Hand-over note after the visit to the robotics teaching supplier

They want a bare three-wheel omnidirectional chassis: a powered rolling base on omni wheels that can move off in any direction without turning first. Students and makers add their own battery, motor drivers and controller. They expect to take 1,000 a year. Price matters a great deal; this is a cheap teaching product.

What it has to do:
- Carry 1 kg of boards and battery, at 0.6 m/s in any direction, and up a 10° ramp on any heading.
- Spin on the spot inside a 250 mm circle. The surface for the boards is at most 60 mm above the floor, with at least 12 mm clear underneath on level ground.
- Weigh no more than 700 g without the user's parts.
- Survive a student's hand pressing with 100 N anywhere on the mounting surface.
- Report each wheel's travel in steps of 0.5 mm or finer.
- Let a student change a damaged roller or a whole drive with hand tools.

What it has to fit:
- A 12 V supply, 18 W in all at the rated load. The drivers give 2 A per motor.
- Six-way JST PH connectors at 2.0 mm pitch: motor plus, ground, channel A, channel B, 5 V, motor minus.
- Boards on M3 spacers, with hole patterns that differ from class to class.
- Add-on encoder brackets, one per wheel, with four M3 screws on 14 x 9 mm.

It runs indoors on dry, smooth, sometimes dusty floors.

We have our usual assembly benches and printers. Around us are job shops for machining, casting, moulding, rubber, sheet metal, wood and circuit boards, and the trade catalogues for motors, bearings, wheels and fasteners.

The designer's answer:

**What the wheels have to push**

I allow 630 g for the chassis, so the loaded base is 1.63 kg and weighs 16 N, or 5.3 N a wheel. A 10° ramp asks for 16 x sin 10° = 2.8 N.

With three wheels at 120°, the weakest heading is square to one axle. There the pushes add up to 1.5 times the force of the hardest-working wheel, so that wheel must give 1.9 N. The same heading sets the speed, because that wheel's rim runs as fast as the base.

The harshest load is the hand. At the deck's edge beside a wheel, 75 mm from the centre, 83 of its 100 N go to that wheel. With the wheel's share of the weight that makes 88 N.

**Three spokes under one plate**

Each motor lies on a radius with its wheel straight on the output shaft. Belts would let the motors lie elsewhere, but they add pulleys, shafts and bearings three times over. The radial stack fits. The inner end of each drive stops 11 mm from the centre, the wheel's middle plane is at 94.5 mm, and the outermost roller sweeps a 220 mm circle.

The deck lies above the motors, not below them, so the motors take no room from the boards. Its top is 50 mm up. The wheels rise to 58 mm, so the plate cannot be a full disc. It is a hexagon with 15 mm edges 75 mm from the centre, which leaves 6 mm to the rollers.

**A wheel that does not bump**

A single row of five 19 mm rollers would drop the wheel about 1.3 mm at every gap. I use two rows turned 36° to each other. Each roller's outline is an arc of the 29 mm rolling radius. The handover from row to row comes 29 x sin 18° = 9.0 mm from a roller's middle, and its rounded end still carries at 9.2 mm.

The price is that contact jumps between rows 13.5 mm apart. A wheel's lever about the centre therefore varies from 87.75 to 101.25 mm, which puts a small ripple in the heading. The hand's 88 N hold for the outer row; on the inner row, nearer the hand, they become 97 N.

A 48 mm wheel would be lighter, but the motor bracket reaches 13 mm below the axle and would clear the floor by only 11 mm. At 58 mm it clears by 16.

Catalogue wheels would save tooling. I make our own so that the rollers come out with a screwdriver. With 30,000 rollers, 6,000 covers and 3,000 hubs a year, moulding suits them. Hub and covers are glass-filled nylon. Each roller is a nylon core with a TPU tread moulded over it, turning on a hardened 2 mm dowel pin. Loaded at its middle, the pin sees 97 x 22 / 4 / 0.785 mm³ = 680 MPa, and half that if the core spreads the load. An unhardened pin might bend; a hardened one, at about 60 HRC, yields only well above 1,000 MPa and stands the full 680 MPa.

**The gearmotor**

At 0.6 m/s the wheel turns at 198 rpm. A 25 mm brushed gearmotor runs at 4,700 rpm and 6.4 mN m at its rating. Through 20.4:1 that is 230 rpm, or 0.70 m/s. At 73% gear efficiency the torque is 0.0064 x 20.4 x 0.73 = 0.095 N m, or 3.3 N at the rim against the 1.9 N needed. A 34:1 box would manage only 0.42 m/s.

A 37 mm gearmotor would hang 18.5 mm below the axle and leave 10.5 mm of clearance. A micro gearmotor with a 3 mm shaft would see about 1,000 MPa under the hand load.

**A wheel hung on a 4 mm shaft**

The gearbox's bronze bush carries the wheel alone. An outboard bearing would relieve it, but its arm must pass over the wheel and would cover the face from which the rollers come out. In 2 x 31 mm steel, 100 mm long, three arms add 146 g and break the mass limit.

So I keep the overhang short and make the bracket stiff. It is 2 mm S355 with one bend. Its foot points inward over the gearbox, because outward it would run into the wheel. Under the hand load the deck bears on the foot where the bend begins, 36 mm inboard of the outer row: 88 x 36.25 / 20.7 mm³ = 154 MPa, against a yield of 355. The section through the holes at the axle is weaker: 88 x 32.25 / 8 mm³ = 355 MPa, the yield itself.

**Torque into plastic**

A turned aluminium coupling joins shaft and hub. Two M3 set screws grip the D-shaft. A 9.9 mm shank with two flats goes into the hub, whose six crush ribs are 0.2 mm tight across each pair, so the wheel sits centred without play. At the 0.35 N m stall torque, two ribs 4.4 mm apart carry 80 N each.

A screw straight onto the nylon would lose its tension as the nylon creeps. The shank is therefore as long as the hub is thick, 13.5 mm, and a cup washer seats on its end.

**The deck's openings**

The deck's long edges lie 87.75 / 2 = 44 mm out, on the line between the wheels' inner rows. At 55 mm they would give more room for boards, but a hand there would tip the base: it turns it with 100 x 11 = 1,100 N mm, and the chassis's own 6 N holds it with only 6 x 44 = 264.

The deck is laser-cut from 2 mm 6061-T6 and weighs 47 g. In steel it would weigh 136 g and take the chassis to about 704 g, just over the limit.

Its weakest line crosses the inner bracket screws, 45 mm out, where the two holes leave 41 mm of width. With the hand there, that wheel carries 68 N: 68 x 56 / 27 mm³ = 141 MPa, against a yield of 240. At 1.5 mm thick it would pass yield.

Board patterns vary, so most openings for spacers are 3.3 mm slots. They lie in two rows along each long edge, and a 58 x 49 mm pattern, for one, fits them. The rows are 9 mm apart, so an encoder bracket's four screws on 14 x 9 mm fit them too, in the middle of an edge or to either side. No room is left for a slot that passes the 13.8 x 4.5 mm plug, so the leads go up round the long edges.

**Counting on the fast shaft**

A 22-pole magnet on the wheel would give 44 counts a turn, or 4 mm of travel each. On the motor's rear shaft the same disc gives 44 x 20.4 = 898 counts, or 0.20 mm. Two Hall latches sit on a round board against the motor's end cap. The disc bottoms on the shaft's end, which sets a 1.8 mm gap without adjustment.

The board carries a PH socket on a tab beside the can. A bought 100 mm lead plugs in, and its free end is tied to the motor for shipping. The user takes it up round the deck's long edge and draws the tie tight over it as strain relief. No wire crosses a moving joint.

**Building and mending**

The nuts go into the hub first, because the other row's rollers hide them later. Rollers and pins are laid in their grooves, and each cover closes with five M2 screws. Coupling, cup washer and wheel screw follow.

The motor gets its board, disc and lead, then goes into its bracket with two M3 screws. The wheel slides on and the set screws are tightened. Each drive is run on the bench, then hung under the deck with four M4 screws from above. The brackets' feet are tapped, so nobody has to hold a nut.

The covers pass over washer and coupling. The outer rollers can be changed in place, and the inner ones once the wheel is off its shaft.

**Against the brief**

- Payload of 1 kg: strength is ample, since 5.3 N a wheel puts only 21 MPa into the bracket's weakest section, but wear of the overhung bush is to be tested. It is what limits the payload.
- Speed: met, 0.70 m/s on the slowest heading.
- Ramp: met on motor force, 4.9 N against 2.8 N on the weakest heading. Roller drag and tread grip are to be tested.
- Size: met, with a 220 mm circle, the deck at 50 mm, and just under 16 mm clear below the cable tie.
- Mass: met, about 615 g by estimate.
- Hand load: met in the strength of the deck and the roller pins, and against tipping on the long edges; without margin in the brackets; to be tested in the brackets, gearboxes and wheels. The bracket's holes leave only 12 mm of width across the axle, which the hand brings to yield, so it needs thicker plate or a stronger steel before release. The shaft is weakest where its flat begins: 88 x 29.25 / 5.1 mm³ = 505 MPa, which hardened steel should stand.
- Travel steps: met, 0.20 mm. Gear backlash, estimated at under 2°, can add 1 mm on reversal.
- Supply: met, 3 x 0.5 A x 12 V = 18 W, and 1.8 A at stall.
- Connectors: met, six-way JST PH at 2.0 mm, wired in the order asked. Encoder brackets: met. M3 spacers: met for the patterns that the slots reach, such as 58 x 49 mm; others need an adapter plate or holes drilled in the deck. Which patterns the classes use is still to be asked of the supplier. A board that overhangs a wheel needs spacers taller than 8 mm.
- Repair with hand tools: met, once any board over the bracket screws is off.
- Dust: the gearbox is sleeved, but the roller pins are open and will need cleaning.
- Price: not costed. Four moulds are the main outlay. Parts, moulds and assembly must be costed at 1,000 a year before tooling is ordered.

design.py (build123d, millimetres) builds the pieces and their assembly, and ends with product, the parts list, where each made piece names the folder of its shop programs. Its other words: bodies: what moves as one, the first standing still; joins: how the copies of a body hold; joints: a tree, each at 0 in the pose drawn; flexible: thin and springy; couples: gears, screws, belts and cables; rolls: how it runs on the floor; cables: drawn only; order: each copy with the way it comes from, and how far; show: about six seconds of the product at work; along: threaded on before the wire is fixed; carries: the load of its use; yearly: how many are made in a year; spec: the ratings, loads, sizes and flows of such a product; drives: what moves each axis; tools: tool points with their payload.

FILE: design.py
"""Three-wheel omnidirectional chassis: a slotted deck on three gearmotors and double-row omni wheels."""
import math

from build123d import *


# ---- Layout. Each drive is laid out along +y, then turned about the deck's centre.
DRIVES = {"rear": 0, "left": 120, "right": 240}
WHEEL_TURN = {"rear": 39, "left": 38, "right": -43}  # of the set screws' line, from upright
WHEEL_R = 29
WHEEL_Y = 94.5  # centre to the wheel's middle plane
MOTOR_Y = 68  # centre to the gearbox's face
DECK_TOP = 50

# ---- Deck
DECK_T = 2
DECK_Y, DECK_END, DECK_CORNER = 75, 15, 0.8  # centre to a short edge, its length, corner radius; this puts the long edges 44 out, between the wheels' inner rows
BOLT_X, BOLT_YS, BOLT_D, BOLT_HOLE = 11.5, (45, 60), 4, 4.5  # M4, clear in the deck, tapped in the bracket
BOLT_L = 8  # the tips stand out under the bracket's foot
SLOT_W = 3.3  # clears the M3 screws of board spacers and encoder brackets
INNER_SLOT, INNER_SLOT_AT = 19, (11.5, 30.5)  # along and square to a long edge
EDGE_SLOT, EDGE_SLOT_AT = 23.4, (14.8, 39.5)  # 9 outside the inner row, for the encoder brackets' 14 x 9
CENTRE_HOLE, RING_R, RING_SIDE, RING_TURN = 8, 7.8, 5, -30

# ---- Motor bracket
BRACKET_T, BRACKET_W, BRACKET_NOSE = 2, 31, 13
BRACKET_BEND, BRACKET_FOOT, BRACKET_CORNER = 3, 29, 3  # inside radius, foot from the gearbox's face
BRACKET_SHOULDER = 8  # full width below the foot
BRACKET_DROP = DECK_TOP - DECK_T - WHEEL_R  # deck's underside to the axle
PILOT_HOLE, PILOT_SINK, MOTOR_HOLE = 7.2, 8.2, 3.4  # for the 25GA face; the pilot hole is countersunk toward the gearbox

# ---- Gearmotor 25GA370: z along the shaft, from the gearbox's face
GEARBOX_D, GEARBOX_L, GEARBOX_SEAM, SLEEVE_T = 25, 19, 13, 0.5
FACE_SCREW, FACE_PITCH, BOSS_D, BOSS_H = 3, 17, 7, 2.5  # the 25GA face: two M3 holes and a pilot
SHAFT_D, SHAFT_L, SHAFT_FLAT, FLAT_L, SHAFT_PLAY = 4, 12, 1.5, 8, 0.04  # D-shaft
FRONT_PLATE, REAR_PLATE, BUSH_D = 3, 2.5, 6
POST_D, POST_R, POST_ANGLES = 3.5, 9, (-45, -135)
MODULE, SHIFT, BACKLASH = 0.4, 0.4, 0.05  # pinions shifted out, wheels in
STAGES = ((12, 22), (10, 22), (10, 22), (10, 23))  # teeth of pinion and wheel, motor first
PINION_Z = ((-15.6, -12.4), (-12.9, -9.6), (-9.9, -6.7), (-6.8, -3.3))
GEAR_Z = ((-14.9, -12.9), (-11.9, -9.9), (-9.3, -6.8), (-6.5, -3.5))
GEAR_PIN, GEAR_HUB, RUN = 1.5, 2.8, 0.04  # pin, cluster's sleeve, running play
CAN_D, CAN_L, CAN_EDGE = 24.4, 30.8, 0.8  # the 370 frame
CAN_T, END_CAP, NOSE_D, NOSE_H = 0.7, 5, 6.4, 1.5
DENTS, DENT, DENT_AT = 4, (0.4, 3, 1.4), 2.2  # stops for the magnets: deep, wide, long; from the can's front
CRIMP = (0.4, 2, 1)  # notches that hold the end cap, in line with the dents
REAR_SHAFT = 6  # from the end cap's face, within 0.2
STATOR_T, STATOR_Z, STATOR_ARC = 3, (-40.5, -22.5), 130
ROTOR_D, STACK_Z, ROTOR_SHAFT, MOTOR_BUSH = 16.4, (-38.5, -24.5), 2, 5
SHOE_T, TOOTH_W, SLOT_MOUTH, COIL = 1.2, 2.4, 2, (3, 6.1, 2, 2.5)  # coil: inner and outer radius, side, end turn
COMMUTATOR_D, COMMUTATOR_Z = 4, (-47, -42)
TAG_R, TAG = 9.1, (1.5, 0.4, 4.2)  # motor tags: wide, thick, long
TAIL = -GEARBOX_L - CAN_L
RATIO = math.prod(wheel / pinion for pinion, wheel in STAGES)
MOTOR_RPM, MOTOR_NM, STALL_NM, EFFICIENCY = 4700, 0.0064, 0.0235, 0.73  # rated point at 12 V, stall, four spur stages

# ---- Hall encoder and lead
# The board lies flat on the end cap and the disc bottoms on the shaft's end. That sets 1.8 between them, 1.3 to 2.3 with all tolerances and end float.
BOARD_R, BOARD_T = 12, 1.2
BOARD_TAB, BOARD_HOLE, TAG_HOLE = (19, 15), NOSE_D + 0.1, 1.8  # the 370 motor's nose centres the board, its tags clock it
DISC_D, DISC_T = 14, 4  # 22 poles, rubber-bonded
DISC_BORE, DISC_SEAT, DISC_VENT = 1.9, 3, 1  # pressed on to the bore's floor
WAYS, PITCH, CONTACT_D, PIN_HOLE = 6, 2, 0.6, 0.75  # JST PH
SOCKET_X, SOCKET, SOCKET_BACK, SOCKET_PIN = 14, (7.6, 13.9, 4.8), 1.35, 3.4  # pin row, beside the can; deep, wide, high; body behind the pins; their length
PLUG, PLUG_GRIP, WIRE_D = (6.85, 12.8, 3.6), (2, 13.8, 4.5), 1.2
STOW_Z = -39  # the free plug's place on the can
LOOP_Y, LOOP_X, FOLD_R = 32.3, 19.5, 3.75  # the 100 mm lead's loop between two motors: from the centre, half its length, its folds
TIE_W, TIE_T, TIE_HEAD, TIE_TURN = 3.6, 1, (4, 6, 6), 240  # the head lies up under the deck
DISC_Z = TAIL - REAR_SHAFT + DISC_SEAT  # its face toward the board
WAY_YS = [PITCH * (i - (WAYS - 1) / 2) for i in range(WAYS)]
PLUG_X = SOCKET_X - SOCKET_BACK + SOCKET[0] + PLUG_GRIP[0]  # where the wires leave
PLUG_Z = BOARD_T + SOCKET[2] / 2
STOW_X = (CAN_D + PLUG_GRIP[2]) / 2

# ---- Omni wheel: z along the axle
ROLLERS, ROW = 5, 6.75  # rollers in a row, middle plane to a row
ROLLER_D, ROLLER_L, ROLLER_EDGE = 13, 19, 0.4
SEAM_R, SEAM_DEPTH = 0.2, 0.05  # the parting line round a roller, sunk so that its flash stays off the floor
ROLLER_AT = WHEEL_R - ROLLER_D / 2
CORE_D, CORE_L, CORE_BORE, COLLAR = 6, 20, 2.25, (7.4, 3)
PIN_D, PIN_L, GROOVE_PLAY = 2, 24, (0.2, 0.4)  # across and along
ARM_R, ARM_T = 28.2, 5  # rim, which stays off the floor beside a loaded roller; half thickness
BAY_W, BAY_FLOOR, BAY_CORNER, HUB_R = 20.5, 14.4, 4.2, 15.4  # a roller's bay and the hub under it
ROOT_R = (16.5, 18)  # gusset under an arm
DRAFT, BORE_DRAFT = 1, 0.5
ARM_SCREW_R, ARM_SCREW_HOLE, HEAD_BORE, HEAD_SEAT = 23.3, 2.4, 4.3, 3.2
NUT_AF, NUT_POCKET, NUT_SEAT = 4, 4.15, 2.2  # M2 lock nut, its pocket, and the pocket's floor under the row's plane
CRUSH, CRUSH_R, CRUSH_RAMP = 0.2, 0.5, 0.8  # crush ribs: how tight across a pair, radius, lead-in
NUT_GRIP, SHANK_GRIP, RIB_PITCH = 1.4, 9, 4.4  # ribs' length in a pocket and in the bore; two on each flat of the bore
PEG_R, PEG_D, PEG_H, PEG_PLAY = 15.6, 2, 2, 0.3
WALL, WEB, RIB, CELL_R = 2, 2, 1.4, 0.6
HUB_BORE, HUB_FLATS, LEAD_IN = 10, 8, 0.4
FACE_KNEE, COVER_BOSS, COVER_H = (12.5, 5.9), 19, 7.75  # the face rises to a boss
COVER_BORE = 13.3  # passes over the cup washer or the coupling, so that a cover comes off by its own five screws
STEP = 360 / ROLLERS

# ---- Coupling: z along the axle, from its motor end
COUPLING_D, COUPLING_Y, SET_SCREW_Z, EDGE = 12, 72, 3.5, 0.3
BODY_L = WHEEL_Y - ROW - COUPLING_Y
SHANK_D, SHANK_FLATS, SHOULDER_R = 9.9, 7.9, 0.4
SHANK_L = 2 * ROW  # as long as the hub is thick: the cup washer seats on its end, and the screw's force stays in metal
RELIEF = 0.6  # chamfer that clears the motor screws' heads
BORE_L, BORE_DRILL, BORE_DRILL_L = MOTOR_Y + SHAFT_L - COUPLING_Y, 3.8, 9.5  # the reamed bore ends with the shaft
TAP_D, TAP_L, TAP_DRILL, TAP_DRILL_L = 4, 11, 3.3, 14  # M4
SET_SCREW_D, SET_SCREW_L = 3, 4
COUPLING_L = BODY_L + SHANK_L
CUP_D, CUP_BORE, CUP_FLOOR, CUP_HOLE = 13, 8.5, 4, 4.3

UP = (Align.CENTER, Align.CENTER, Align.MIN)
LEAN = math.tan(math.radians(DRAFT))


def polar(r, angle):
    return r * math.cos(math.radians(angle)), r * math.sin(math.radians(angle))


def turned(*outline):
    """The solid of revolution about z of an outline of (r, z) points."""
    with BuildPart() as p:
        with BuildSketch(Plane.XZ):
            Polygon(*outline, align=None)
        revolve(axis=Axis.Z)
    return p.part


# ================================================================ Frame
def deck_corners():
    return [tuple(Vector(x, DECK_Y).rotate(Axis.Z, a))[:2] for a in DRIVES.values() for x in (DECK_END / 2, -DECK_END / 2)]


def make_deck():
    with BuildSketch() as third:
        with Locations(*[(s * BOLT_X, y) for s in (-1, 1) for y in BOLT_YS]):
            Circle(BOLT_HOLE / 2)
        for length, (x, y) in ((INNER_SLOT, INNER_SLOT_AT), (EDGE_SLOT, EDGE_SLOT_AT)):
            with Locations((x, -y), (-x, -y)):
                SlotOverall(length, SLOT_W)
    with BuildPart() as p:
        with BuildSketch() as plan:
            Polygon(*deck_corners(), align=None)
            fillet(plan.vertices(), DECK_CORNER)
            with PolarLocations(0, len(DRIVES)):
                add(third.sketch, mode=Mode.SUBTRACT)
            Circle(CENTRE_HOLE / 2, mode=Mode.SUBTRACT)
            with Locations(Rot(0, 0, RING_TURN)):
                with PolarLocations(RING_R, 4):
                    Circle(SLOT_W / 2, mode=Mode.SUBTRACT)
                with GridLocations(2 * RING_R, 2 * RING_SIDE, 2, 2):
                    Circle(SLOT_W / 2, mode=Mode.SUBTRACT)
        extrude(amount=DECK_T)
    return p.part


def bracket_face(top, pilot=PILOT_HOLE):
    """The upright with its holes, seen along the axle: full width up to top, tapering to a round nose below."""
    half, shoulder = BRACKET_W / 2, BRACKET_DROP - BRACKET_SHOULDER
    x, y = polar(BRACKET_NOSE, math.degrees(math.atan2(shoulder, half) - math.acos(BRACKET_NOSE / math.hypot(half, shoulder))))
    with BuildSketch() as face:
        with BuildLine():
            Polyline((x, y), (half, shoulder), (half, top), (-half, top), (-half, shoulder), (-x, y))
            ThreePointArc((-x, y), (0, -BRACKET_NOSE), (x, y))
        make_face()
        Circle(pilot / 2, mode=Mode.SUBTRACT)
        with GridLocations(FACE_PITCH, 0, 2, 1):
            Circle(MOTOR_HOLE / 2, mode=Mode.SUBTRACT)
    return face.sketch


def make_bracket():
    """Origin on the axle, in the face that the gearbox bears on; the foot is on top and points to -y."""
    under = BRACKET_DROP - BRACKET_T
    with BuildPart() as p:
        with BuildSketch(Plane.YZ) as side:
            Polygon((0, -BRACKET_NOSE - 1), (BRACKET_T, -BRACKET_NOSE - 1), (BRACKET_T, BRACKET_DROP), (-BRACKET_FOOT, BRACKET_DROP), (-BRACKET_FOOT, under), (0, under), align=None)
            fillet(side.vertices().sort_by_distance((0, under))[0], BRACKET_BEND)
            fillet(side.vertices().sort_by_distance((BRACKET_T, BRACKET_DROP))[0], BRACKET_BEND + BRACKET_T)
        extrude(amount=BRACKET_W / 2, both=True)
        fillet(p.edges().filter_by(Axis.Z).group_by(Axis.Y)[0], BRACKET_CORNER)
        with BuildSketch(Plane.XZ):
            add(bracket_face(BRACKET_DROP + 1))
        extrude(amount=BRACKET_FOOT + 1, both=True, mode=Mode.INTERSECT)
        with Locations(*[(s * BOLT_X, y - MOTOR_Y, BRACKET_DROP) for s in (-1, 1) for y in BOLT_YS]):
            Hole(BOLT_D / 2, BRACKET_T)
        with Locations(Plane.XZ):
            CounterSinkHole(PILOT_HOLE / 2, PILOT_SINK / 2, BRACKET_T, 90)
    return p.part


# ================================================================ Wheel
def roller_bays(height, hub_lean):
    """The five bays of a row, from its plane up to height: the arms stand between them, the first on +x."""
    with BuildPart() as p:
        with BuildSketch():
            with Locations((BAY_FLOOR + WHEEL_R / 2, 0)):
                RectangleRounded(WHEEL_R, BAY_W, BAY_CORNER)
        extrude(amount=height, taper=-DRAFT)
        Cone(HUB_R, HUB_R + hub_lean * height, height, align=UP, mode=Mode.SUBTRACT)
    return [Rot(0, 0, STEP * (i + 0.5)) * p.part for i in range(ROLLERS)]


def roller_places():
    """A row's rollers in its plane, each with z along its pin."""
    return [Rot(0, 0, STEP * (i + 0.5)) * Pos(ROLLER_AT, 0) * Rot(90, 0, 0) for i in range(ROLLERS)]


def pin_grooves():
    with BuildPart() as p:
        with Locations(*roller_places()):
            Cylinder((PIN_D + GROOVE_PLAY[0]) / 2, PIN_L + GROOVE_PLAY[1])
    return p.part


def cored_cells(inner, depth):
    """Five cells between ribs, which keep the hub's walls even."""
    with BuildPart() as p:
        with BuildSketch() as plan:
            Circle(HUB_R - WALL)
            Circle(inner, mode=Mode.SUBTRACT)
            with PolarLocations(HUB_R / 2, ROLLERS):
                Rectangle(HUB_R, RIB, mode=Mode.SUBTRACT)
            fillet(plan.vertices(), WALL / 2)
        extrude(amount=depth, taper=DRAFT)
        fillet(p.edges().group_by(Axis.Z)[-1], CELL_R)
    return p.part


def crush_rib(length):
    """A round rib along z, without draft, whose end ramps back into the wall."""
    return turned((0, 0), (CRUSH_R, 0), (CRUSH_R, length), (CRUSH_R / 3, length + CRUSH_RAMP), (0, length + CRUSH_RAMP))


def nut_pocket():
    """From its floor up. A rib on each flat keeps the nut in while its screw is out."""
    with BuildPart() as p:
        with BuildSketch():
            RegularPolygon(NUT_POCKET / 2, 6, major_radius=False)
        extrude(amount=ARM_T, taper=-DRAFT)
        with PolarLocations((NUT_AF - CRUSH) / 2 + CRUSH_R, 6, 30):
            add(crush_rib(NUT_GRIP), mode=Mode.SUBTRACT)
    return p.part


def drive_bore():
    """Two ribs centre the coupling's shank, and two on each flat take the torque without backlash."""
    with BuildPart() as p:
        with BuildSketch():
            Circle(HUB_BORE / 2)
            Rectangle(HUB_BORE + 1, HUB_FLATS, mode=Mode.INTERSECT)
        extrude(amount=ROW, taper=-BORE_DRAFT)
        with GridLocations(SHANK_D - CRUSH + 2 * CRUSH_R, 0, 2, 1):
            add(crush_rib(SHANK_GRIP / 2), mode=Mode.SUBTRACT)
        with GridLocations(RIB_PITCH, SHANK_FLATS - CRUSH + 2 * CRUSH_R, 2, 2):
            add(crush_rib(SHANK_GRIP / 2), mode=Mode.SUBTRACT)
        mirror(about=Plane.XY)
    return p.part


ROW_PLACES = (Location(), Rot(0, 0, STEP / 2) * Rot(180, 0, 0))  # outer row, inner row


def make_hub():
    """The wheel's centre body: the inner halves of both rows' arms, offset by half a step."""
    down = Pos(0, 0, ROW) * Rot(180, 0, 0)
    with BuildPart() as row:
        with BuildSketch(Plane.XZ):
            with BuildLine():
                Polyline((ARM_R, ROW), (0, ROW), (0, 0), (ROOT_R[0], 0), (ROOT_R[1], ROW - ARM_T), (ARM_R - ARM_T, ROW - ARM_T))
                RadiusArc((ARM_R - ARM_T, ROW - ARM_T), (ARM_R, ROW), -ARM_T)
            make_face()
        revolve(axis=Axis.Z)
        with Locations(down):
            add(roller_bays(ROW, LEAN), mode=Mode.SUBTRACT)
            add(cored_cells(HUB_BORE / 2 + WALL, ROW - WEB / 2), mode=Mode.SUBTRACT)
            add(pin_grooves(), mode=Mode.SUBTRACT)
        with Locations(down * Pos(0, 0, NUT_SEAT)), PolarLocations(ARM_SCREW_R, ROLLERS):
            add(nut_pocket(), mode=Mode.SUBTRACT)
        with Locations((0, 0, ROW)):
            with PolarLocations(ARM_SCREW_R, ROLLERS):
                Hole(ARM_SCREW_HOLE / 2, NUT_SEAT)
            with PolarLocations(PEG_R, ROLLERS):
                Cylinder(PEG_D / 2, PEG_H, align=UP)
        chamfer(row.edges().group_by(Axis.Z)[-1], EDGE)
    with BuildPart() as p:
        with Locations(*ROW_PLACES):
            add(row.part)
        add(drive_bore(), mode=Mode.SUBTRACT)
        chamfer([e for e in p.edges() if abs(abs(e.center().Z) - ROW) < 0.01 and math.hypot(e.center().X, e.center().Y) < HUB_BORE / 2 + 0.5], LEAD_IN)
    return p.part


def make_cover():
    """The outer halves of a row's arms; z = 0 is the row's plane."""
    boss, bore = COVER_BOSS / 2, COVER_BORE / 2
    with BuildPart() as p:
        with BuildSketch(Plane.XZ) as section:
            with BuildLine():
                Polyline((ARM_R - ARM_T, ARM_T), FACE_KNEE, (boss, COVER_H), (bore + COVER_H * LEAN, COVER_H), (bore, 0), (ARM_R, 0))
                RadiusArc((ARM_R, 0), (ARM_R - ARM_T, ARM_T), -ARM_T)
            make_face()
            fillet(section.vertices().sort_by_distance(FACE_KNEE)[0], ARM_T)
            fillet(section.vertices().sort_by_distance((boss, COVER_H))[0], WALL / 2)
            chamfer(section.vertices().sort_by_distance((bore, COVER_H))[0], EDGE)
        revolve(axis=Axis.Z)
        add(roller_bays(COVER_H, -LEAN), mode=Mode.SUBTRACT)
        add(cored_cells(bore + WALL, FACE_KNEE[1] - WALL), mode=Mode.SUBTRACT)
        add(pin_grooves(), mode=Mode.SUBTRACT)
        with PolarLocations(ARM_SCREW_R, ROLLERS):
            Cylinder(ARM_SCREW_HOLE / 2, HEAD_SEAT, align=UP, mode=Mode.SUBTRACT)
            with Locations((0, 0, HEAD_SEAT)):
                Cone(HEAD_BORE / 2, HEAD_BORE / 2 + ARM_T * LEAN, ARM_T, align=UP, mode=Mode.SUBTRACT)
        with PolarLocations(PEG_R, ROLLERS):
            Cylinder((PEG_D + PEG_PLAY) / 2, PEG_H + 1, align=UP, mode=Mode.SUBTRACT)
    return p.part


def core_outline():
    """The roller core's section without its bore: a collar in the middle keys the tread."""
    r, (collar, wide) = CORE_D / 2, COLLAR
    half = [(collar / 2 - wide / 2 * LEAN, wide / 2), (r + (CORE_L - wide) / 2 * LEAN, wide / 2 + EDGE), (r, CORE_L / 2), (0, CORE_L / 2)]
    return [*[(x, -z) for x, z in half[::-1]], (collar / 2, 0), *half]


def make_roller_core():
    with BuildPart() as p:
        add(turned(*core_outline()))
        with BuildSketch():
            Circle(CORE_BORE / 2)
        extrude(amount=CORE_L / 2, both=True, taper=-BORE_DRAFT, mode=Mode.SUBTRACT)
    return p.part


def make_roller_tread():
    """A barrel whose arc is the wheel's rolling circle."""
    end = math.sqrt(WHEEL_R**2 - (ROLLER_L / 2) ** 2) - ROLLER_AT
    with BuildPart() as p:
        with BuildSketch(Plane.XZ) as section:
            with BuildLine():
                Polyline((end, ROLLER_L / 2), (0, ROLLER_L / 2), (0, -ROLLER_L / 2), (end, -ROLLER_L / 2))
                ThreePointArc((end, -ROLLER_L / 2), (ROLLER_D / 2, 0), (end, ROLLER_L / 2))
            make_face()
            fillet(section.vertices().group_by(Axis.X)[-1], ROLLER_EDGE)
            with Locations((ROLLER_D / 2 + SEAM_R - SEAM_DEPTH, 0)):
                Circle(SEAM_R, mode=Mode.SUBTRACT)
            Polygon(*core_outline(), align=None, mode=Mode.SUBTRACT)
        revolve(axis=Axis.Z)
    return p.part


def drill_point(d):
    return d / 2 / math.tan(math.radians(59))


def make_coupling():
    """Bore 4 H7 for the 25GA D-shaft; the set screws lie on x, the flats face y."""
    body, shank, tap = COUPLING_D / 2, SHANK_D / 2, TAP_DRILL / 2
    with BuildPart() as p:
        add(turned((0, BORE_DRILL_L + drill_point(BORE_DRILL)), (BORE_DRILL / 2, BORE_DRILL_L), (BORE_DRILL / 2, BORE_L), (SHAFT_D / 2, BORE_L),
                   (SHAFT_D / 2, EDGE), (SHAFT_D / 2 + EDGE, 0), (body - RELIEF, 0), (body, RELIEF), (body, BODY_L), (shank, BODY_L),
                   (shank, COUPLING_L - 2 * EDGE), (shank - 2 * EDGE, COUPLING_L), (TAP_D / 2 + EDGE, COUPLING_L), (TAP_D / 2, COUPLING_L - EDGE),
                   (TAP_D / 2, COUPLING_L - TAP_L), (tap, COUPLING_L - TAP_L), (tap, COUPLING_L - TAP_DRILL_L), (0, COUPLING_L - TAP_DRILL_L - drill_point(TAP_DRILL))))
        fillet(p.edges().filter_by(GeomType.CIRCLE).filter_by_position(Axis.Z, BODY_L, BODY_L).sort_by(SortBy.RADIUS)[0], SHOULDER_R)
        with Locations((0, 0, BODY_L)), GridLocations(0, SHANK_FLATS + SHANK_D, 1, 2):
            Box(SHANK_D, SHANK_D, SHANK_L, align=UP, mode=Mode.SUBTRACT)
        with Locations((0, 0, SET_SCREW_Z)):
            Cylinder(SET_SCREW_D / 2, COUPLING_D + 1, rotation=(0, 90, 0), mode=Mode.SUBTRACT)
    return p.part


def make_cup_washer():
    r, bore, hole = CUP_D / 2, CUP_BORE / 2, CUP_HOLE / 2
    with BuildPart() as p:
        add(turned((hole, 0), (r - EDGE, 0), (r, EDGE), (r, COVER_H - EDGE), (r - EDGE, COVER_H), (bore + EDGE, COVER_H), (bore, COVER_H - EDGE), (bore, CUP_FLOOR), (hole, CUP_FLOOR)))
    return p.part


# ================================================================ Gearmotor (bought whole)
def gear_axes():
    """The five axes of the train: motor, three clusters on an arc round it, output."""
    first, second, third, last = (MODULE * sum(stage) / 2 for stage in STAGES)
    before = 2 * math.degrees(math.asin(second / 2 / first))
    after = math.degrees(math.acos((first**2 + last**2 - third**2) / (2 * first * last)))
    return [(0, 0), polar(first, 90 - before), polar(first, 90), polar(last, 90 + after), (0, 0)]


def gear_turns(output):
    """The angle of each axis at which the teeth mesh, for that angle of the output."""
    axes, turns = gear_axes(), [output]
    for i in reversed(range(len(STAGES))):
        pinion, wheel = STAGES[i]
        line = math.degrees(math.atan2(axes[i][1] - axes[i + 1][1], axes[i][0] - axes[i + 1][0]))
        turns.insert(0, line + 180 + 180 / pinion + (line - turns[0]) * wheel / pinion)
    return turns


def spur(teeth, shift, span):
    """Involute teeth, 20 degrees, between two heights; the first tooth is on +x."""
    pitch, pressure = MODULE * teeth / 2, math.radians(20)
    base, tip, root = pitch * math.cos(pressure), pitch + MODULE * (1 + shift), pitch - MODULE * (1.25 - shift)
    half = (MODULE * (math.pi / 2 + 2 * shift * math.tan(pressure)) - BACKLASH / 2) / (2 * pitch) + math.tan(pressure) - pressure
    roll = lambda r: math.acos(min(base / r, 1))
    flank = [(r, math.degrees(half - math.tan(roll(r)) + roll(r))) for r in (root, base, (base + tip) / 2, tip)]
    with BuildPart() as p:
        with BuildSketch(Plane.XY.offset(span[0])):
            with BuildLine():
                for i in range(teeth):
                    front, back = ([polar(r, 360 * i / teeth + side * a) for r, a in flank] for side in (-1, 1))
                    Line(*front[:2])
                    ThreePointArc(*front[1:])
                    Line(front[3], back[3])
                    ThreePointArc(*back[1:])
                    Polyline(back[1], back[0], polar(root, 360 * (i + 1) / teeth - flank[0][1]))
            make_face()
        extrude(amount=span[1] - span[0])
    return p.part


def ring(outer, bore, low, high):
    return turned((bore / 2, low), (outer / 2, low), (outer / 2, high), (bore / 2, high))


def make_gearbox_cover():
    """Front plate and sleeve."""
    r = GEARBOX_D / 2
    with BuildPart() as p:
        add(turned((BUSH_D / 2, 0), (r - EDGE, 0), (r, -EDGE), (r, EDGE - GEARBOX_SEAM), (r - EDGE / 2, -GEARBOX_SEAM), (r - SLEEVE_T, -GEARBOX_SEAM), (r - SLEEVE_T, -FRONT_PLATE), (BUSH_D / 2, -FRONT_PLATE)))
        with GridLocations(FACE_PITCH, 0, 2, 1):
            Hole(FACE_SCREW / 2, FRONT_PLATE)
        with Locations(*[(x, y, -FRONT_PLATE) for x, y in gear_axes()[1:4]]):
            Cylinder(GEAR_PIN / 2, FRONT_PLATE / 2, align=UP, mode=Mode.SUBTRACT)
    return p.part


def make_gearbox_frame():
    """Rear plate with its rim, two spacer posts and three gear pins."""
    r, floor = GEARBOX_D / 2, REAR_PLATE - GEARBOX_L
    with BuildPart() as p:
        add(turned((NOSE_D / 2, -GEARBOX_L), (r - EDGE, -GEARBOX_L), (r, EDGE - GEARBOX_L), (r, -GEARBOX_SEAM - EDGE), (r - EDGE / 2, -GEARBOX_SEAM), (r - SLEEVE_T, -GEARBOX_SEAM), (r - SLEEVE_T, floor), (NOSE_D / 2, floor)))
        with Locations(*[(*polar(POST_R, a), floor) for a in POST_ANGLES]):
            Cylinder(POST_D / 2, -floor - FRONT_PLATE, align=UP)
        with Locations(*[(x, y, floor) for x, y in gear_axes()[1:4]]):
            Cylinder(GEAR_PIN / 2, -floor - FRONT_PLATE / 2, align=UP)
    return p.part


def make_output_bush():
    """Sintered bronze; its flange is the gearbox's pilot."""
    return turned((SHAFT_D / 2, GEAR_Z[3][1] + 0.1), (BUSH_D / 2, GEAR_Z[3][1] + 0.1), (BUSH_D / 2, 0), (BOSS_D / 2, 0), (BOSS_D / 2, BOSS_H - EDGE), (BOSS_D / 2 - EDGE, BOSS_H), (SHAFT_D / 2, BOSS_H))


def make_output_shaft():
    """The flat faces +x."""
    r = (SHAFT_D - SHAFT_PLAY) / 2
    with BuildPart() as p:
        add(turned((0, GEAR_Z[3][0]), (r, GEAR_Z[3][0]), (r, SHAFT_L - EDGE), (r - EDGE, SHAFT_L), (0, SHAFT_L)))
        add(spur(STAGES[3][1], -SHIFT, GEAR_Z[3]))
        add(ring(BUSH_D, 0, BOSS_H + 0.2, BOSS_H + 0.6))
        with Locations((SHAFT_FLAT + SHAFT_D / 2, 0, SHAFT_L - FLAT_L)):
            Box(SHAFT_D, SHAFT_D, FLAT_L, align=UP, mode=Mode.SUBTRACT)
    return p.part


def make_cluster(stage):
    """The wheel of one stage and the pinion of the next, on a sleeve that spaces them between the plates."""
    with BuildPart() as p:
        add(ring(GEAR_HUB, 0, REAR_PLATE - GEARBOX_L + 0.1, -FRONT_PLATE - 0.1))
        add(spur(STAGES[stage][1], -SHIFT, GEAR_Z[stage]))
        add(spur(STAGES[stage + 1][0], SHIFT, PINION_Z[stage + 1]))
        Hole((GEAR_PIN + RUN) / 2, GEARBOX_L)
    return p.part


def make_motor_can():
    r, front = CAN_D / 2, -GEARBOX_L
    with BuildPart() as p:
        add(turned((MOTOR_BUSH / 2, front + NOSE_H), (NOSE_D / 2, front + NOSE_H), (NOSE_D / 2, front), (r, front), (r, TAIL), (r - CAN_T, TAIL), (r - CAN_T, front - CAN_T), (MOTOR_BUSH / 2, front - CAN_T)))
        fillet(p.edges().filter_by(GeomType.CIRCLE).group_by(SortBy.RADIUS)[-1].sort_by(Axis.Z)[-1], CAN_EDGE)
        for z, notch in ((front - DENT_AT, DENT), (TAIL + CRIMP[2] / 2, CRIMP)):
            with Locations((0, 0, z)), PolarLocations(r, DENTS, 180 / DENTS):
                Box(*notch, align=(Align.MAX, Align.CENTER, Align.CENTER), mode=Mode.SUBTRACT)
    return p.part


def make_stator_magnet():
    r = CAN_D / 2 - CAN_T
    with BuildPart() as p:
        with BuildSketch(Plane.XZ.rotated((0, 0, -STATOR_ARC / 2))):
            Polygon((r - STATOR_T, STATOR_Z[0]), (r, STATOR_Z[0]), (r, STATOR_Z[1]), (r - STATOR_T, STATOR_Z[1]), align=None)
        revolve(axis=Axis.Z, revolution_arc=STATOR_ARC)
    return p.part


def make_end_cap():
    r, bush = CAN_D / 2 - CAN_T, MOTOR_BUSH / 2
    with BuildPart() as p:
        add(turned((bush, TAIL - NOSE_H), (NOSE_D / 2 - EDGE, TAIL - NOSE_H), (NOSE_D / 2, TAIL - NOSE_H + EDGE), (NOSE_D / 2, TAIL), (r, TAIL), (r, TAIL + END_CAP), (r - 1, TAIL + END_CAP), (r - 1, TAIL + 1), (bush, TAIL + 1)))
        with Locations((0, 0, TAIL)), GridLocations(0, 2 * TAG_R, 1, 2):
            Box(TAG[0], TAG[1], 1, align=UP, mode=Mode.SUBTRACT)
    return p.part


def make_brush():
    """A leaf that lies on the commutator."""
    wide, thick, long = TAG
    with BuildPart() as p:
        with Locations((0, TAG_R, TAIL - long)):
            Box(wide, thick, long + END_CAP, align=UP)
        with BuildSketch(Plane.XY.offset(TAIL + END_CAP)):
            x = COMMUTATOR_D / 2
            Polygon((0, TAG_R + thick / 2), (0, TAG_R - thick / 2), (x, TAG_R - thick / 2), (x, -1), (x + thick / 2, -1), (x + thick / 2, TAG_R + thick / 2), align=None)
        extrude(amount=-wide)
    return p.part


def make_motor_bush():
    return ring(MOTOR_BUSH, ROTOR_SHAFT + RUN, 0, NOSE_H + CAN_T)


def make_armature():
    with BuildPart() as p:
        with BuildSketch(Plane.XY.offset(STACK_Z[0])):
            Circle(ROTOR_D / 2)
            Circle(ROTOR_D / 2 - SHOE_T, mode=Mode.SUBTRACT)
            with PolarLocations(ROTOR_D / 2, 3, 60):
                Rectangle(ROTOR_D / 2, SLOT_MOUTH, mode=Mode.SUBTRACT)
            with PolarLocations(ROTOR_D / 4, 3):
                Rectangle(ROTOR_D / 2 - SHOE_T, TOOTH_W)
            Circle(MOTOR_BUSH / 2)
        extrude(amount=STACK_Z[1] - STACK_Z[0])
        add(ring(ROTOR_SHAFT, 0, TAIL - REAR_SHAFT, PINION_Z[0][1]))
        add(ring(COMMUTATOR_D, 0, *COMMUTATOR_Z))
        add(ring(COMMUTATOR_D - 1, 0, TAIL + CAN_T + 0.1, -GEARBOX_L - CAN_T - 0.1))
    return p.part


def make_winding():
    """The coil on one tooth."""
    (inner, outer, side, end), stack = COIL, STACK_Z[1] - STACK_Z[0]
    with BuildPart() as p:
        with BuildSketch(Plane.YZ.offset(inner)):
            with Locations((0, sum(STACK_Z) / 2)):
                RectangleRounded(TOOTH_W + 2 * side, stack + 2 * end, end)
                Rectangle(TOOTH_W, stack, mode=Mode.SUBTRACT)
        extrude(amount=outer - inner)
    return p.part


def make_motor_pinion():
    with BuildPart() as p:
        add(spur(STAGES[0][0], SHIFT, PINION_Z[0]))
        Hole(ROTOR_SHAFT / 2, GEARBOX_L)
    return p.part


# ================================================================ Encoder and lead
def make_hall_board():
    """Two Hall latches under the magnet disc; the socket stands on the tab at +x."""
    with BuildPart() as p:
        with BuildSketch():
            Circle(BOARD_R)
            Rectangle(*BOARD_TAB, align=(Align.MIN, Align.CENTER))
            Circle(BOARD_HOLE / 2, mode=Mode.SUBTRACT)
            with GridLocations(0, 2 * TAG_R, 1, 2):
                Circle(TAG_HOLE / 2, mode=Mode.SUBTRACT)
            with Locations(*[(SOCKET_X, y) for y in WAY_YS]):
                Circle(PIN_HOLE / 2, mode=Mode.SUBTRACT)
        extrude(amount=BOARD_T)
    return p.part


def make_magnet_disc():
    """z = 0 is the face toward the latches; the shaft's end stops on the bore's floor."""
    r, bore, vent = DISC_D / 2, DISC_BORE / 2, DISC_VENT / 2
    return turned((bore + EDGE, 0), (r, 0), (r, -DISC_T), (vent, -DISC_T), (vent, -DISC_SEAT), (bore, -DISC_SEAT), (bore, -EDGE))


def plug_nose(play):
    """The part of a PH plug that enters the socket, with its key; the wires leave at x = 0."""
    with BuildPart() as p:
        with BuildSketch(Plane.YZ):
            Rectangle(PLUG[1] + play, PLUG[2] + play)
            Rectangle(2 * PITCH + play, (PLUG_GRIP[2] + 4 * play) / 2, align=(Align.CENTER, Align.MIN))
        extrude(amount=-PLUG[0])
    return p.part


def make_socket():
    """JST S6B-PH-K, in the board's coordinates."""
    with BuildPart() as p:
        with Locations((SOCKET_X - SOCKET_BACK + SOCKET[0] / 2, 0, PLUG_Z)):
            Box(*SOCKET)
        add(Pos(PLUG_X, 0, PLUG_Z) * plug_nose(0.1), mode=Mode.SUBTRACT)
        with Locations(*[(SOCKET_X, y, BOARD_T - SOCKET_PIN) for y in WAY_YS]):
            Cylinder(CONTACT_D / 2, SOCKET_PIN, align=UP)
        with Locations(*[(PLUG_X - PLUG[0], y, PLUG_Z) for y in WAY_YS]):
            Cylinder(CONTACT_D / 2, PLUG[0] / 2, align=UP, rotation=(0, 90, 0))
    return p.part


def make_plug():
    """JST PHR-6."""
    with BuildPart() as p:
        add(plug_nose(0))
        Box(*PLUG_GRIP, align=(Align.MAX, Align.CENTER, Align.CENTER))
        with Locations(*[Pos(0, y) * Rot(0, -90, 0) for y in WAY_YS]):
            Cylinder(CONTACT_D / 2 - 0.01, PLUG[0], align=UP, mode=Mode.SUBTRACT)
            Cylinder(WIRE_D / 2 + 0.1, PLUG_GRIP[0], align=UP, mode=Mode.SUBTRACT)
    return p.part


def make_cable_tie():
    """Drawn tight round the motor can and the free plug."""
    r, x, y = CAN_D / 2, CAN_D / 2 + PLUG_GRIP[2], PLUG_GRIP[1] / 2
    a = math.degrees(math.atan2(y, x) + math.acos(r / math.hypot(x, y)))
    with BuildSketch() as held:
        with BuildLine():
            Polyline(polar(r, a), (x, y), (x, -y), polar(r, -a))
            ThreePointArc(polar(r, -a), (-r, 0), polar(r, a))
        make_face()
    with BuildPart() as p:
        with BuildSketch():
            add(held.sketch)
            offset(amount=TIE_T)
            add(held.sketch, mode=Mode.SUBTRACT)
        extrude(amount=TIE_W / 2, both=True)
        with PolarLocations(r + TIE_HEAD[0] / 2 + 0.05, 1, TIE_TURN):
            Box(*TIE_HEAD)
    return p.part


# ================================================================ Standard parts
def make_pan_screw(d, length, head, high):
    """Cross-recessed pan head."""
    with BuildPart() as p:
        with BuildSketch(Plane.XZ):
            with BuildLine():
                Polyline((0, high), (0, -length), (0.38 * d, -length), (d / 2, 0.12 * d - length), (d / 2, 0), (head / 2, 0), (head / 2, 0.35 * high))
                ThreePointArc((head / 2, 0.35 * high), (0.38 * head, 0.76 * high), (0.2 * head, high))
                Line((0.2 * head, high), (0, high))
            make_face()
        revolve(axis=Axis.Z)
        for plane in (Plane.XZ, Plane.YZ):
            with BuildSketch(plane):
                Polygon((-0.28 * head, high), (-0.1 * head, 0.2 * high), (0.1 * head, 0.2 * high), (0.28 * head, high), align=None)
            extrude(amount=0.11 * d, both=True, mode=Mode.SUBTRACT)
    return p.part


def hex_key(af, top, depth):
    with BuildPart() as p:
        with BuildSketch(Plane.XY.offset(top)):
            RegularPolygon(af / 2, 6, major_radius=False)
        extrude(amount=-depth)
    return p.part


def make_cap_screw(d, length, head, key):
    with BuildPart() as p:
        add(turned((0, -length), (0.38 * d, -length), (d / 2, 0.12 * d - length), (d / 2, 0), (head / 2, 0), (head / 2, 0.9 * d), (0.45 * head, d), (0, d)))
        add(hex_key(key, d, 0.55 * d), mode=Mode.SUBTRACT)
    return p.part


def make_set_screw(d, length):
    with BuildPart() as p:
        add(turned((0, -length), (0.38 * d, -length), (d / 2, 0.12 * d - length), (d / 2, 0), (0, 0)))
        add(hex_key(d / 2, 0, d / 2), mode=Mode.SUBTRACT)
    return p.part


def make_lock_nut(d, af, high, overall):
    """A hexagon, and a collar that holds the nylon insert."""
    with BuildPart() as p:
        add(hex_key(af, overall, overall))
        add(turned((d / 2, 0), (af / 2, 0), (0.6 * af, 0.06 * af), (0.6 * af, high - 0.06 * af), (0.47 * af, high), (0.4 * af, overall), (d / 2, overall)), mode=Mode.INTERSECT)
    return p.part


def make_roller_pin():
    with BuildPart() as p:
        Cylinder(PIN_D / 2, PIN_L, align=UP)
        chamfer(p.edges().filter_by(GeomType.CIRCLE), 0.2)
    return p.part

# ================================================================ Places
FRAMES = [Rot(0, 0, a) for a in DRIVES.values()]
MOTORS = [f * Pos(0, MOTOR_Y, WHEEL_R) * Rot(-90, 0, 0) for f in FRAMES]  # z outward, y down
TURNS = [gear_turns(WHEEL_TURN[name] - 90) for name in DRIVES]
TRAINS = [[m * Pos(*axis) * Rot(0, 0, turn) for axis, turn in zip(gear_axes(), turns)] for m, turns in zip(MOTORS, TURNS)]
ARMATURES, OUTPUTS = [t[0] for t in TRAINS], [t[4] for t in TRAINS]
COUPLINGS = [o * Pos(0, 0, COUPLING_Y - MOTOR_Y) for o in OUTPUTS]
WHEELS = [o * Pos(0, 0, WHEEL_Y - MOTOR_Y) for o in OUTPUTS]
ROWS = [w * row * Pos(0, 0, ROW) for w in WHEELS for row in ROW_PLACES]
ROLLS = [row * place for row in ROWS for place in roller_places()]
ARMS = [row * Rot(0, 0, STEP * i) * Pos(ARM_SCREW_R, 0) for row in ROWS for i in range(ROLLERS)]
BOLTS = [f * Pos(s * BOLT_X, y, DECK_TOP) for f in FRAMES for s in (-1, 1) for y in BOLT_YS]
BOARDS = [m * Pos(0, 0, TAIL) * Rot(180, 0, 0) for m in MOTORS]
LEAD_ENDS = [(b * Pos(PLUG_X, 0, PLUG_Z), m * Pos(STOW_X, 0, STOW_Z) * Rot(0, -90, 0) * Rot(180, 0, 0)) for b, m in zip(BOARDS, MOTORS)]
SET_SCREWS = [c * Pos(s * (r + SET_SCREW_L), 0, SET_SCREW_Z) * Rot(0, s * 90, 0) for c in COUPLINGS for s, r in ((1, SHAFT_FLAT), (-1, (SHAFT_D - SHAFT_PLAY) / 2))]

if __name__ == "__main__":
    deck, bracket, coupling, cup_washer = make_deck(), make_bracket(), make_coupling(), make_cup_washer()
    hub, cover, core, tread, pin = make_hub(), make_cover(), make_roller_core(), make_roller_tread(), make_roller_pin()
    gearbox_cover, gearbox_frame, output_bush, output_shaft = make_gearbox_cover(), make_gearbox_frame(), make_output_bush(), make_output_shaft()
    clusters, pinion = [make_cluster(i) for i in range(3)], make_motor_pinion()
    can, magnet, end_cap, brush, motor_bush = make_motor_can(), make_stator_magnet(), make_end_cap(), make_brush(), make_motor_bush()
    armature, winding = make_armature(), make_winding()
    board, disc, socket, plug, tie = make_hall_board(), make_magnet_disc(), make_socket(), make_plug(), make_cable_tie()
    deck_screw, motor_screw, arm_screw = make_pan_screw(BOLT_D, BOLT_L, 7, 2.6), make_pan_screw(FACE_SCREW, 5, 5.6, 2.4), make_pan_screw(2, 8, 4, 1.6)
    arm_nut, wheel_screw, set_screw = make_lock_nut(2, NUT_AF, 1.6, 2.2), make_cap_screw(TAP_D, 12, 7, 3), make_set_screw(SET_SCREW_D, SET_SCREW_L)
    assembly = Compound(children=[
        Pos(0, 0, DECK_TOP - DECK_T) * deck,  # Deck-1
        *[f * Pos(0, MOTOR_Y, WHEEL_R) * bracket for f in FRAMES],  # Motor bracket
        *[b * deck_screw for b in BOLTS],  # Deck screw
        *[m * Pos(s * FACE_PITCH / 2, 0, BRACKET_T) * motor_screw for m in MOTORS for s in (-1, 1)],  # Motor screw
        *[m * gearbox_cover for m in MOTORS],  # Gearbox cover
        *[m * gearbox_frame for m in MOTORS],  # Gearbox frame
        *[m * output_bush for m in MOTORS],  # Output bush
        *[o * output_shaft for o in OUTPUTS],  # Output shaft
        *[t[1] * clusters[0] for t in TRAINS],  # First cluster gear
        *[t[2] * clusters[1] for t in TRAINS],  # Second cluster gear
        *[t[3] * clusters[2] for t in TRAINS],  # Third cluster gear
        *[m * can for m in MOTORS],  # Motor can
        *[m * Rot(0, 0, a) * magnet for m in MOTORS for a in (0, 180)],  # Stator magnet
        *[m * end_cap for m in MOTORS],  # Motor end cap
        *[m * Rot(0, 0, a) * brush for m in MOTORS for a in (0, 180)],  # Motor brush
        *[m * Pos(0, 0, z) * motor_bush for m in MOTORS for z in (-GEARBOX_L - CAN_T, TAIL - NOSE_H)],  # Motor bush
        *[a * armature for a in ARMATURES],  # Armature
        *[a * Rot(0, 0, turn) * winding for a in ARMATURES for turn in (0, 120, 240)],  # Winding
        *[a * pinion for a in ARMATURES],  # Motor pinion
        *[a * Pos(0, 0, DISC_Z) * disc for a in ARMATURES],  # Magnet disc
        *[b * board for b in BOARDS],  # Hall board
        *[b * socket for b in BOARDS],  # Lead socket
        *[end * plug for ends in LEAD_ENDS for end in ends],  # Lead plug
        *[m * Pos(0, 0, STOW_Z - TIE_W / 2) * tie for m in MOTORS],  # Cable tie
        *[c * coupling for c in COUPLINGS],  # Coupling
        *[s * set_screw for s in SET_SCREWS],  # Set screw
        *[w * hub for w in WHEELS],  # Wheel hub
        *[r * cover for r in ROWS],  # Wheel cover
        *[r * core for r in ROLLS],  # Roller core
        *[r * tread for r in ROLLS],  # Roller tread
        *[r * Pos(0, 0, -PIN_L / 2) * pin for r in ROLLS],  # Roller pin
        *[a * Pos(0, 0, HEAD_SEAT) * arm_screw for a in ARMS],  # Arm screw
        *[a * Pos(0, 0, -NUT_SEAT) * Rot(180, 0, 0) * arm_nut for a in ARMS],  # Arm nut
        *[w * Pos(0, 0, ROW) * cup_washer for w in WHEELS],  # Cup washer
        *[w * Pos(0, 0, ROW + CUP_FLOOR) * wheel_screw for w in WHEELS],  # Wheel screw
    ])


# ================================================================ Product
def at(place, x=0, y=0, z=0):
    return [round(v, 4) for v in (place * Pos(x, y, z)).position]


def way(place, x=0, y=0, z=1):
    return [round(v, 6) for v in (place * Pos(x, y, z)).position - place.position]


def own(piece, k, count=1):
    """The copies of a piece in drive k, which has count of them."""
    return [f"{piece}-{k * count + i + 1}" for i in range(count)]


GEARMOTOR = "25GA370 gearmotor 12 V 6 W, spur gearbox 20.4:1, 230 rpm, with 6 mm rear shaft"
GEARMOTOR_PARTS = {  # copies in one, material, finish, grams
    "Gearbox cover": (1, "steel", "zinc steel", 14), "Gearbox frame": (1, "steel", "zinc steel", 12),
    "Output bush": (1, "bronze", "bronze", 0.9), "Output shaft": (1, "hardened stainless steel", "stainless steel", 2.8),
    "First cluster gear": (1, "steel", "steel", 1.4), "Second cluster gear": (1, "steel", "steel", 1.4), "Third cluster gear": (1, "steel", "steel", 1.7),
    "Motor can": (1, "steel", "zinc steel", 14.5), "Stator magnet": (2, "ferrite", "dark grey", 6), "Motor end cap": (1, "PA6", "black plastic", 1),
    "Motor brush": (2, "phosphor bronze", "copper", 0.1), "Motor bush": (2, "bronze", "bronze", 0.25),
    "Armature": (1, "steel", "steel", 11.5), "Winding": (3, "copper", "copper", 1.7), "Motor pinion": (1, "brass", "brass", 0.5),
}
FACE_THREADS = [{"male": False, "d": FACE_SCREW, "pitch": 0.5, "from": [s * FACE_PITCH / 2, 0, 0], "to": [s * FACE_PITCH / 2, 0, -FRONT_PLATE]} for s in (-1, 1)]
CLUSTERS = ["First cluster gear", "Second cluster gear", "Third cluster gear"]

# The stowed lead in plan, as x, y and heading: out of the socket, round a flat loop that lies along the deck's long edge, into the free plug
LEAD_OUT = [(x, MOTOR_Y + TAIL - PLUG_Z, 1, 0) for x in (PLUG_X - 1, PLUG_X)]
LEAD_LOOP = [(FOLD_R / 2, LOOP_Y - FOLD_R, 1, 0), (LOOP_X, LOOP_Y - FOLD_R, 1, 0), (LOOP_X + FOLD_R, LOOP_Y, 0, 1),
             (LOOP_X, LOOP_Y + FOLD_R, -1, 0), (-LOOP_X, LOOP_Y + FOLD_R, -1, 0), (-LOOP_X - FOLD_R, LOOP_Y, 0, -1)]
LEAD_STOW = [(STOW_X, MOTOR_Y + z, 0, -1) for z in (STOW_Z + FOLD_R, STOW_Z - 1)]

bodies, order = {"chassis": ["Deck-1"]}, [{"put": ["Deck-1"]}]
joints, couples, joins, drives, tyres, cables = [], [], [], [], [], []
for k, name in enumerate(DRIVES):
    wheel, n, motor, out, back = f"{name} wheel", k + 1, MOTORS[k], way(MOTORS[k]), way(MOTORS[k], z=-1)
    pins, cores, treads, screws, nuts = (own(piece, k, 2 * ROLLERS) for piece in ("Roller pin", "Roller core", "Roller tread", "Arm screw", "Arm nut"))
    covers, plugs, set_screws = own("Wheel cover", k, 2), own("Lead plug", k, 2), own("Set screw", k, 2)

    # Wheel and rollers
    bodies[wheel] = [f"{piece}-{n}" for piece in ("Output shaft", "Coupling", "Wheel hub", "Cup washer", "Wheel screw")] + set_screws + covers + pins + screws + nuts
    joints.append({"name": wheel, "type": "hinge", "on": "chassis", "moves": wheel, "at": at(motor), "axis": out})
    for i in range(2 * ROLLERS):
        roller, place = f"{name} roller {i + 1}", ROLLS[2 * ROLLERS * k + i]
        bodies[roller] = [cores[i], treads[i]]
        joints.append({"name": roller, "type": "hinge", "on": wheel, "moves": roller, "at": at(place), "axis": way(place)})
        joins.append([treads[i], cores[i], "overmould"])
    joins += [[f"Coupling-{n}", f"Wheel hub-{n}", "press"], *[[nut, f"Wheel hub-{n}", "press"] for nut in nuts]]
    tyres.append([wheel, *(treads[i] for i in sorted(range(2 * ROLLERS), key=lambda i: ROLLS[2 * ROLLERS * k + i].position.Z))])  # from the floor up

    # Gear train, from the armature to the wheel
    shafts = [f"{name} armature", *(f"{name} gear {i}" for i in (1, 2, 3)), wheel]
    gears = [f"{piece}-{n}" for piece in ("Motor pinion", *CLUSTERS, "Output shaft")]
    bodies[shafts[0]] = [f"Armature-{n}", gears[0], f"Magnet disc-{n}", *own("Winding", k, 3)]
    for i in reversed(range(len(STAGES))):
        bodies.setdefault(shafts[i], [gears[i]])
        joints.append({"name": shafts[i], "type": "hinge", "on": "chassis", "moves": shafts[i], "at": at(TRAINS[k][i], z=PINION_Z[i][0]), "axis": out})
        couples.append({"follows": shafts[i], "drive": shafts[i + 1], "ratio": -STAGES[i][1] / STAGES[i][0], "between": [gears[i], gears[i + 1]]})
    drives.append({"joint": wheel, "by": [f"Motor can-{n}", f"Armature-{n}"], "rated": round(MOTOR_NM * RATIO * EFFICIENCY, 3),
                   "peak": round(STALL_NM * RATIO * EFFICIENCY, 2), "speed": round(MOTOR_RPM / RATIO * 360 / 60), "brake": False})

    # Encoder and lead
    joins += [[f"Magnet disc-{n}", f"Armature-{n}", "press"], [f"Lead socket-{n}", f"Hall board-{n}", "solder"],
              [plugs[0], f"Lead socket-{n}", "press"],  # held by its spring contacts and friction lock, and pulled out by hand
              *[[f"Hall board-{n}", tag, "solder"] for tag in own("Motor brush", k, 2)],
              [f"Cable tie-{n}", f"Motor can-{n}", "tie"], [f"Cable tie-{n}", plugs[1], "tie"]]
    between = FRAMES[k] * Rot(0, 0, -180 / len(DRIVES))
    path = [(frame, *point) for frame, points in ((FRAMES[k], LEAD_OUT), (between, LEAD_LOOP), (FRAMES[k], LEAD_STOW)) for point in points]
    cables += [{"d": WIRE_D, "finish": "white plastic", "through": [["chassis", at(frame, x, y, WHEEL_R + z), way(frame, dx, dy, 0)] for frame, x, y, dx, dy in path]} for z in WAY_YS]

    # Order: each drive is built and run on the bench, then goes under the deck with four screws from above
    wheel_steps = [{"put": [f"Wheel hub-{n}"]}, {"put": nuts[:ROLLERS], "from": back, "travel": 15}, {"put": nuts[ROLLERS:], "from": out, "travel": 15}]
    for row, side in enumerate((out, back)):
        for i in range(row * ROLLERS, (row + 1) * ROLLERS):
            along = way(ROLLS[2 * ROLLERS * k + i])  # the pin slides in this way; the tread is moulded in place over its core
            wheel_steps += [{"group": f"{name} roller {i + 1}", "steps": [{"put": [cores[i]]}, {"put": [treads[i]], "from": along, "travel": 25}, {"put": [pins[i]], "from": along, "travel": 25}]},
                            {"put": [f"@{name} roller {i + 1}"], "from": side, "travel": 15}]
        wheel_steps += [{"put": [covers[row]], "from": side, "travel": 15}, {"put": screws[row * ROLLERS:(row + 1) * ROLLERS], "from": side, "travel": 15}]
    wheel_steps += [{"put": [f"{piece}-{n}"], "from": side, "travel": 30} for piece, side in (("Coupling", back), ("Cup washer", out), ("Wheel screw", out))]
    order += [
        {"group": f"{name} encoder", "steps": [{"put": [f"Hall board-{n}"]}, {"put": [f"Lead socket-{n}"], "from": back, "travel": 8}]},
        {"group": f"{name} motor", "steps": [
            {"put": [copy for piece, (count, *_) in GEARMOTOR_PARTS.items() for copy in own(piece, k, count)]},
            {"put": [f"@{name} encoder"], "from": back, "travel": 15},
            {"put": [f"Magnet disc-{n}"], "from": back, "travel": 10},
            {"put": [plugs[0]], "from": way(motor, 1, 0, 0), "travel": 10},
            {"put": [plugs[1]], "from": way(motor, 1, 0, 0), "travel": 10},
            {"put": [f"Cable tie-{n}"], "in_place": "tied"}]},
        {"group": f"{name} omni wheel", "steps": wheel_steps},
        {"group": f"{name} drive", "steps": [
            {"put": [f"Motor bracket-{n}"]},
            {"put": [f"@{name} motor"], "from": back, "travel": 45},
            {"put": own("Motor screw", k, 2), "from": out, "travel": 15},
            {"put": [f"@{name} omni wheel"], "from": out, "travel": 15},
            *[{"put": [set_screws[i]], "from": way(SET_SCREWS[2 * k + i]), "travel": 8} for i in (0, 1)]]},
        {"put": [f"@{name} drive"], "from": [0, 0, -1], "travel": 45},
        {"put": own("Deck screw", k, 4), "from": [0, 0, 1], "travel": 15},
    ]


def drive_to(x):
    """The chassis runs sideways by x: all three wheels turn, and a slanted wheel's rollers take what slides along its axle."""
    slides = {name: -x * way(MOTORS[k])[0] for k, name in enumerate(DRIVES)}
    turn = lambda name, i: round(math.degrees(slides[name] / (ROLLER_D / 2)) / (2 * ROLLERS)) * (1 if i < ROLLERS else -1)
    return {"roll": x, **{f"{name} roller {i + 1}": turn(name, i) for name in ("left", "right") for i in range(2 * ROLLERS)}}


product = {
    "name": "Three-wheel omnidirectional robot chassis",
    "yearly": 1000,
    "pieces": {
        "Deck": {"folder": "deck", "material": "aluminium 6061-T6", "finish": "aluminium"},
        "Motor bracket": {"folder": "motor_bracket", "material": "structural steel S355", "finish": "black paint"},
        "Coupling": {"folder": "coupling", "material": "aluminium 6061-T6", "finish": "aluminium"},
        "Cup washer": {"folder": "cup_washer", "material": "aluminium 6061-T6", "finish": "aluminium"},
        "Wheel hub": {"folder": "wheel_hub", "material": "PA6-GF30", "finish": "#2c2f35 plastic"},
        "Wheel cover": {"folder": "wheel_cover", "material": "PA6-GF30", "finish": "#2c2f35 plastic"},
        "Roller core": {"folder": "roller_core", "material": "PA6", "finish": "black plastic"},
        "Roller tread": {"folder": "roller_tread", "material": "TPU", "finish": "black rubber"},
        "Hall board": {"folder": "hall_board", "material": "FR4", "finish": "blue"},
        **{piece: {"bought": GEARMOTOR, "material": material, "finish": finish, "grams": grams, "threads": FACE_THREADS if piece == "Gearbox cover" else []}
           for piece, (_, material, finish, grams) in GEARMOTOR_PARTS.items()},
        "Magnet disc": {"bought": "encoder magnet disc 14 x 4, rubber-bonded ferrite, 22 poles, stepped bore 1.9 x 3 for a 2 mm shaft", "material": "rubber NBR", "finish": "#3a2c2a plastic", "grams": 2.1},
        "Lead socket": {"bought": "JST S6B-PH-K socket, 6 ways, 2 A", "material": "PA6", "finish": "white plastic", "grams": 0.4},
        "Lead plug": {"bought": "JST PHR-6 plug, 6 ways, 2 A", "material": "PA6", "finish": "white plastic", "grams": 0.4},
        "Cable tie": {"bought": "releasable cable tie 3.6 x 150", "material": "PA6", "finish": "black plastic", "grams": 0.6, "flexible": True},
        "Roller pin": {"bought": "hardened dowel pin 2 m6 x 24, DIN 6325", "material": "steel", "finish": "steel", "grams": 0.59},
        "Arm screw": {"bought": "ISO7045 M2x8", "finish": "stainless steel"},
        "Arm nut": {"bought": "ISO10511 M2"},
        # These four go in with medium threadlocker, which is not listed as a join
        "Deck screw": {"bought": f"JIS B1111 M4x{BOLT_L} pan head screw, cross recess", "material": "stainless steel 304", "finish": "stainless steel", "grams": 1.3,
                       "threads": [{"male": True, "d": 4, "pitch": 0.7, "from": [0, 0, 0], "to": [0, 0, -BOLT_L]}]},  # 1.2 N m
        "Motor screw": {"bought": "ISO7045 M3x5", "finish": "blackened steel"},
        "Set screw": {"bought": "ISO4026 M3x4", "finish": "blackened steel"},  # 0.6 N m, the one on the flat first
        "Wheel screw": {"bought": "ISO4762 M4x12", "finish": "stainless steel"},  # 1.5 N m, with the coupling held
    },
    "bodies": bodies,
    "joins": joins,
    "joints": joints,
    "couples": couples,
    "drives": drives,
    "tools": [{"on": "Deck-1", "at": [0, 0, DECK_TOP], "payload_kg": 1}],
    "carries": [{"on": ["Deck-1"], "newtons": 10}],
    "rolls": {"along": [1, 0, 0], "wheels": tyres},
    # Supply: the chassis is sold without battery or controller; each lead's free plug is its connector.
    # A lead is six 24 AWG cores side by side: motor +, ground, A, B, 5 V, motor -.
    # The user opens the tie, takes the lead up round the deck's long edge beside its motor, and draws the tie tight again over the lead as its strain relief.
    # Motor rail, 12 V from the user's H-bridge, 0.5 A rated and 1.8 A stalled: cores 1 and 6, Hall board, motor tags.
    # Sensor rail, 5 V from the user's controller, 15 mA: cores 5 and 2, two Hall latches and the power lamp.
    # Encoder channels A and B: cores 3 and 4, to the controller's quadrature input.
    # There is no brake; the user's fuse and main switch in the battery lead protect and stop the drives.
    "cables": cables,
    "order": order,
    "show": [{"move": drive_to(x), "seconds": seconds} for x, seconds in ((180, 1.5), (-180, 3), (0, 1.5))],
    "spec": {"grams": 615, "volts": 12, "watts": 18},
}
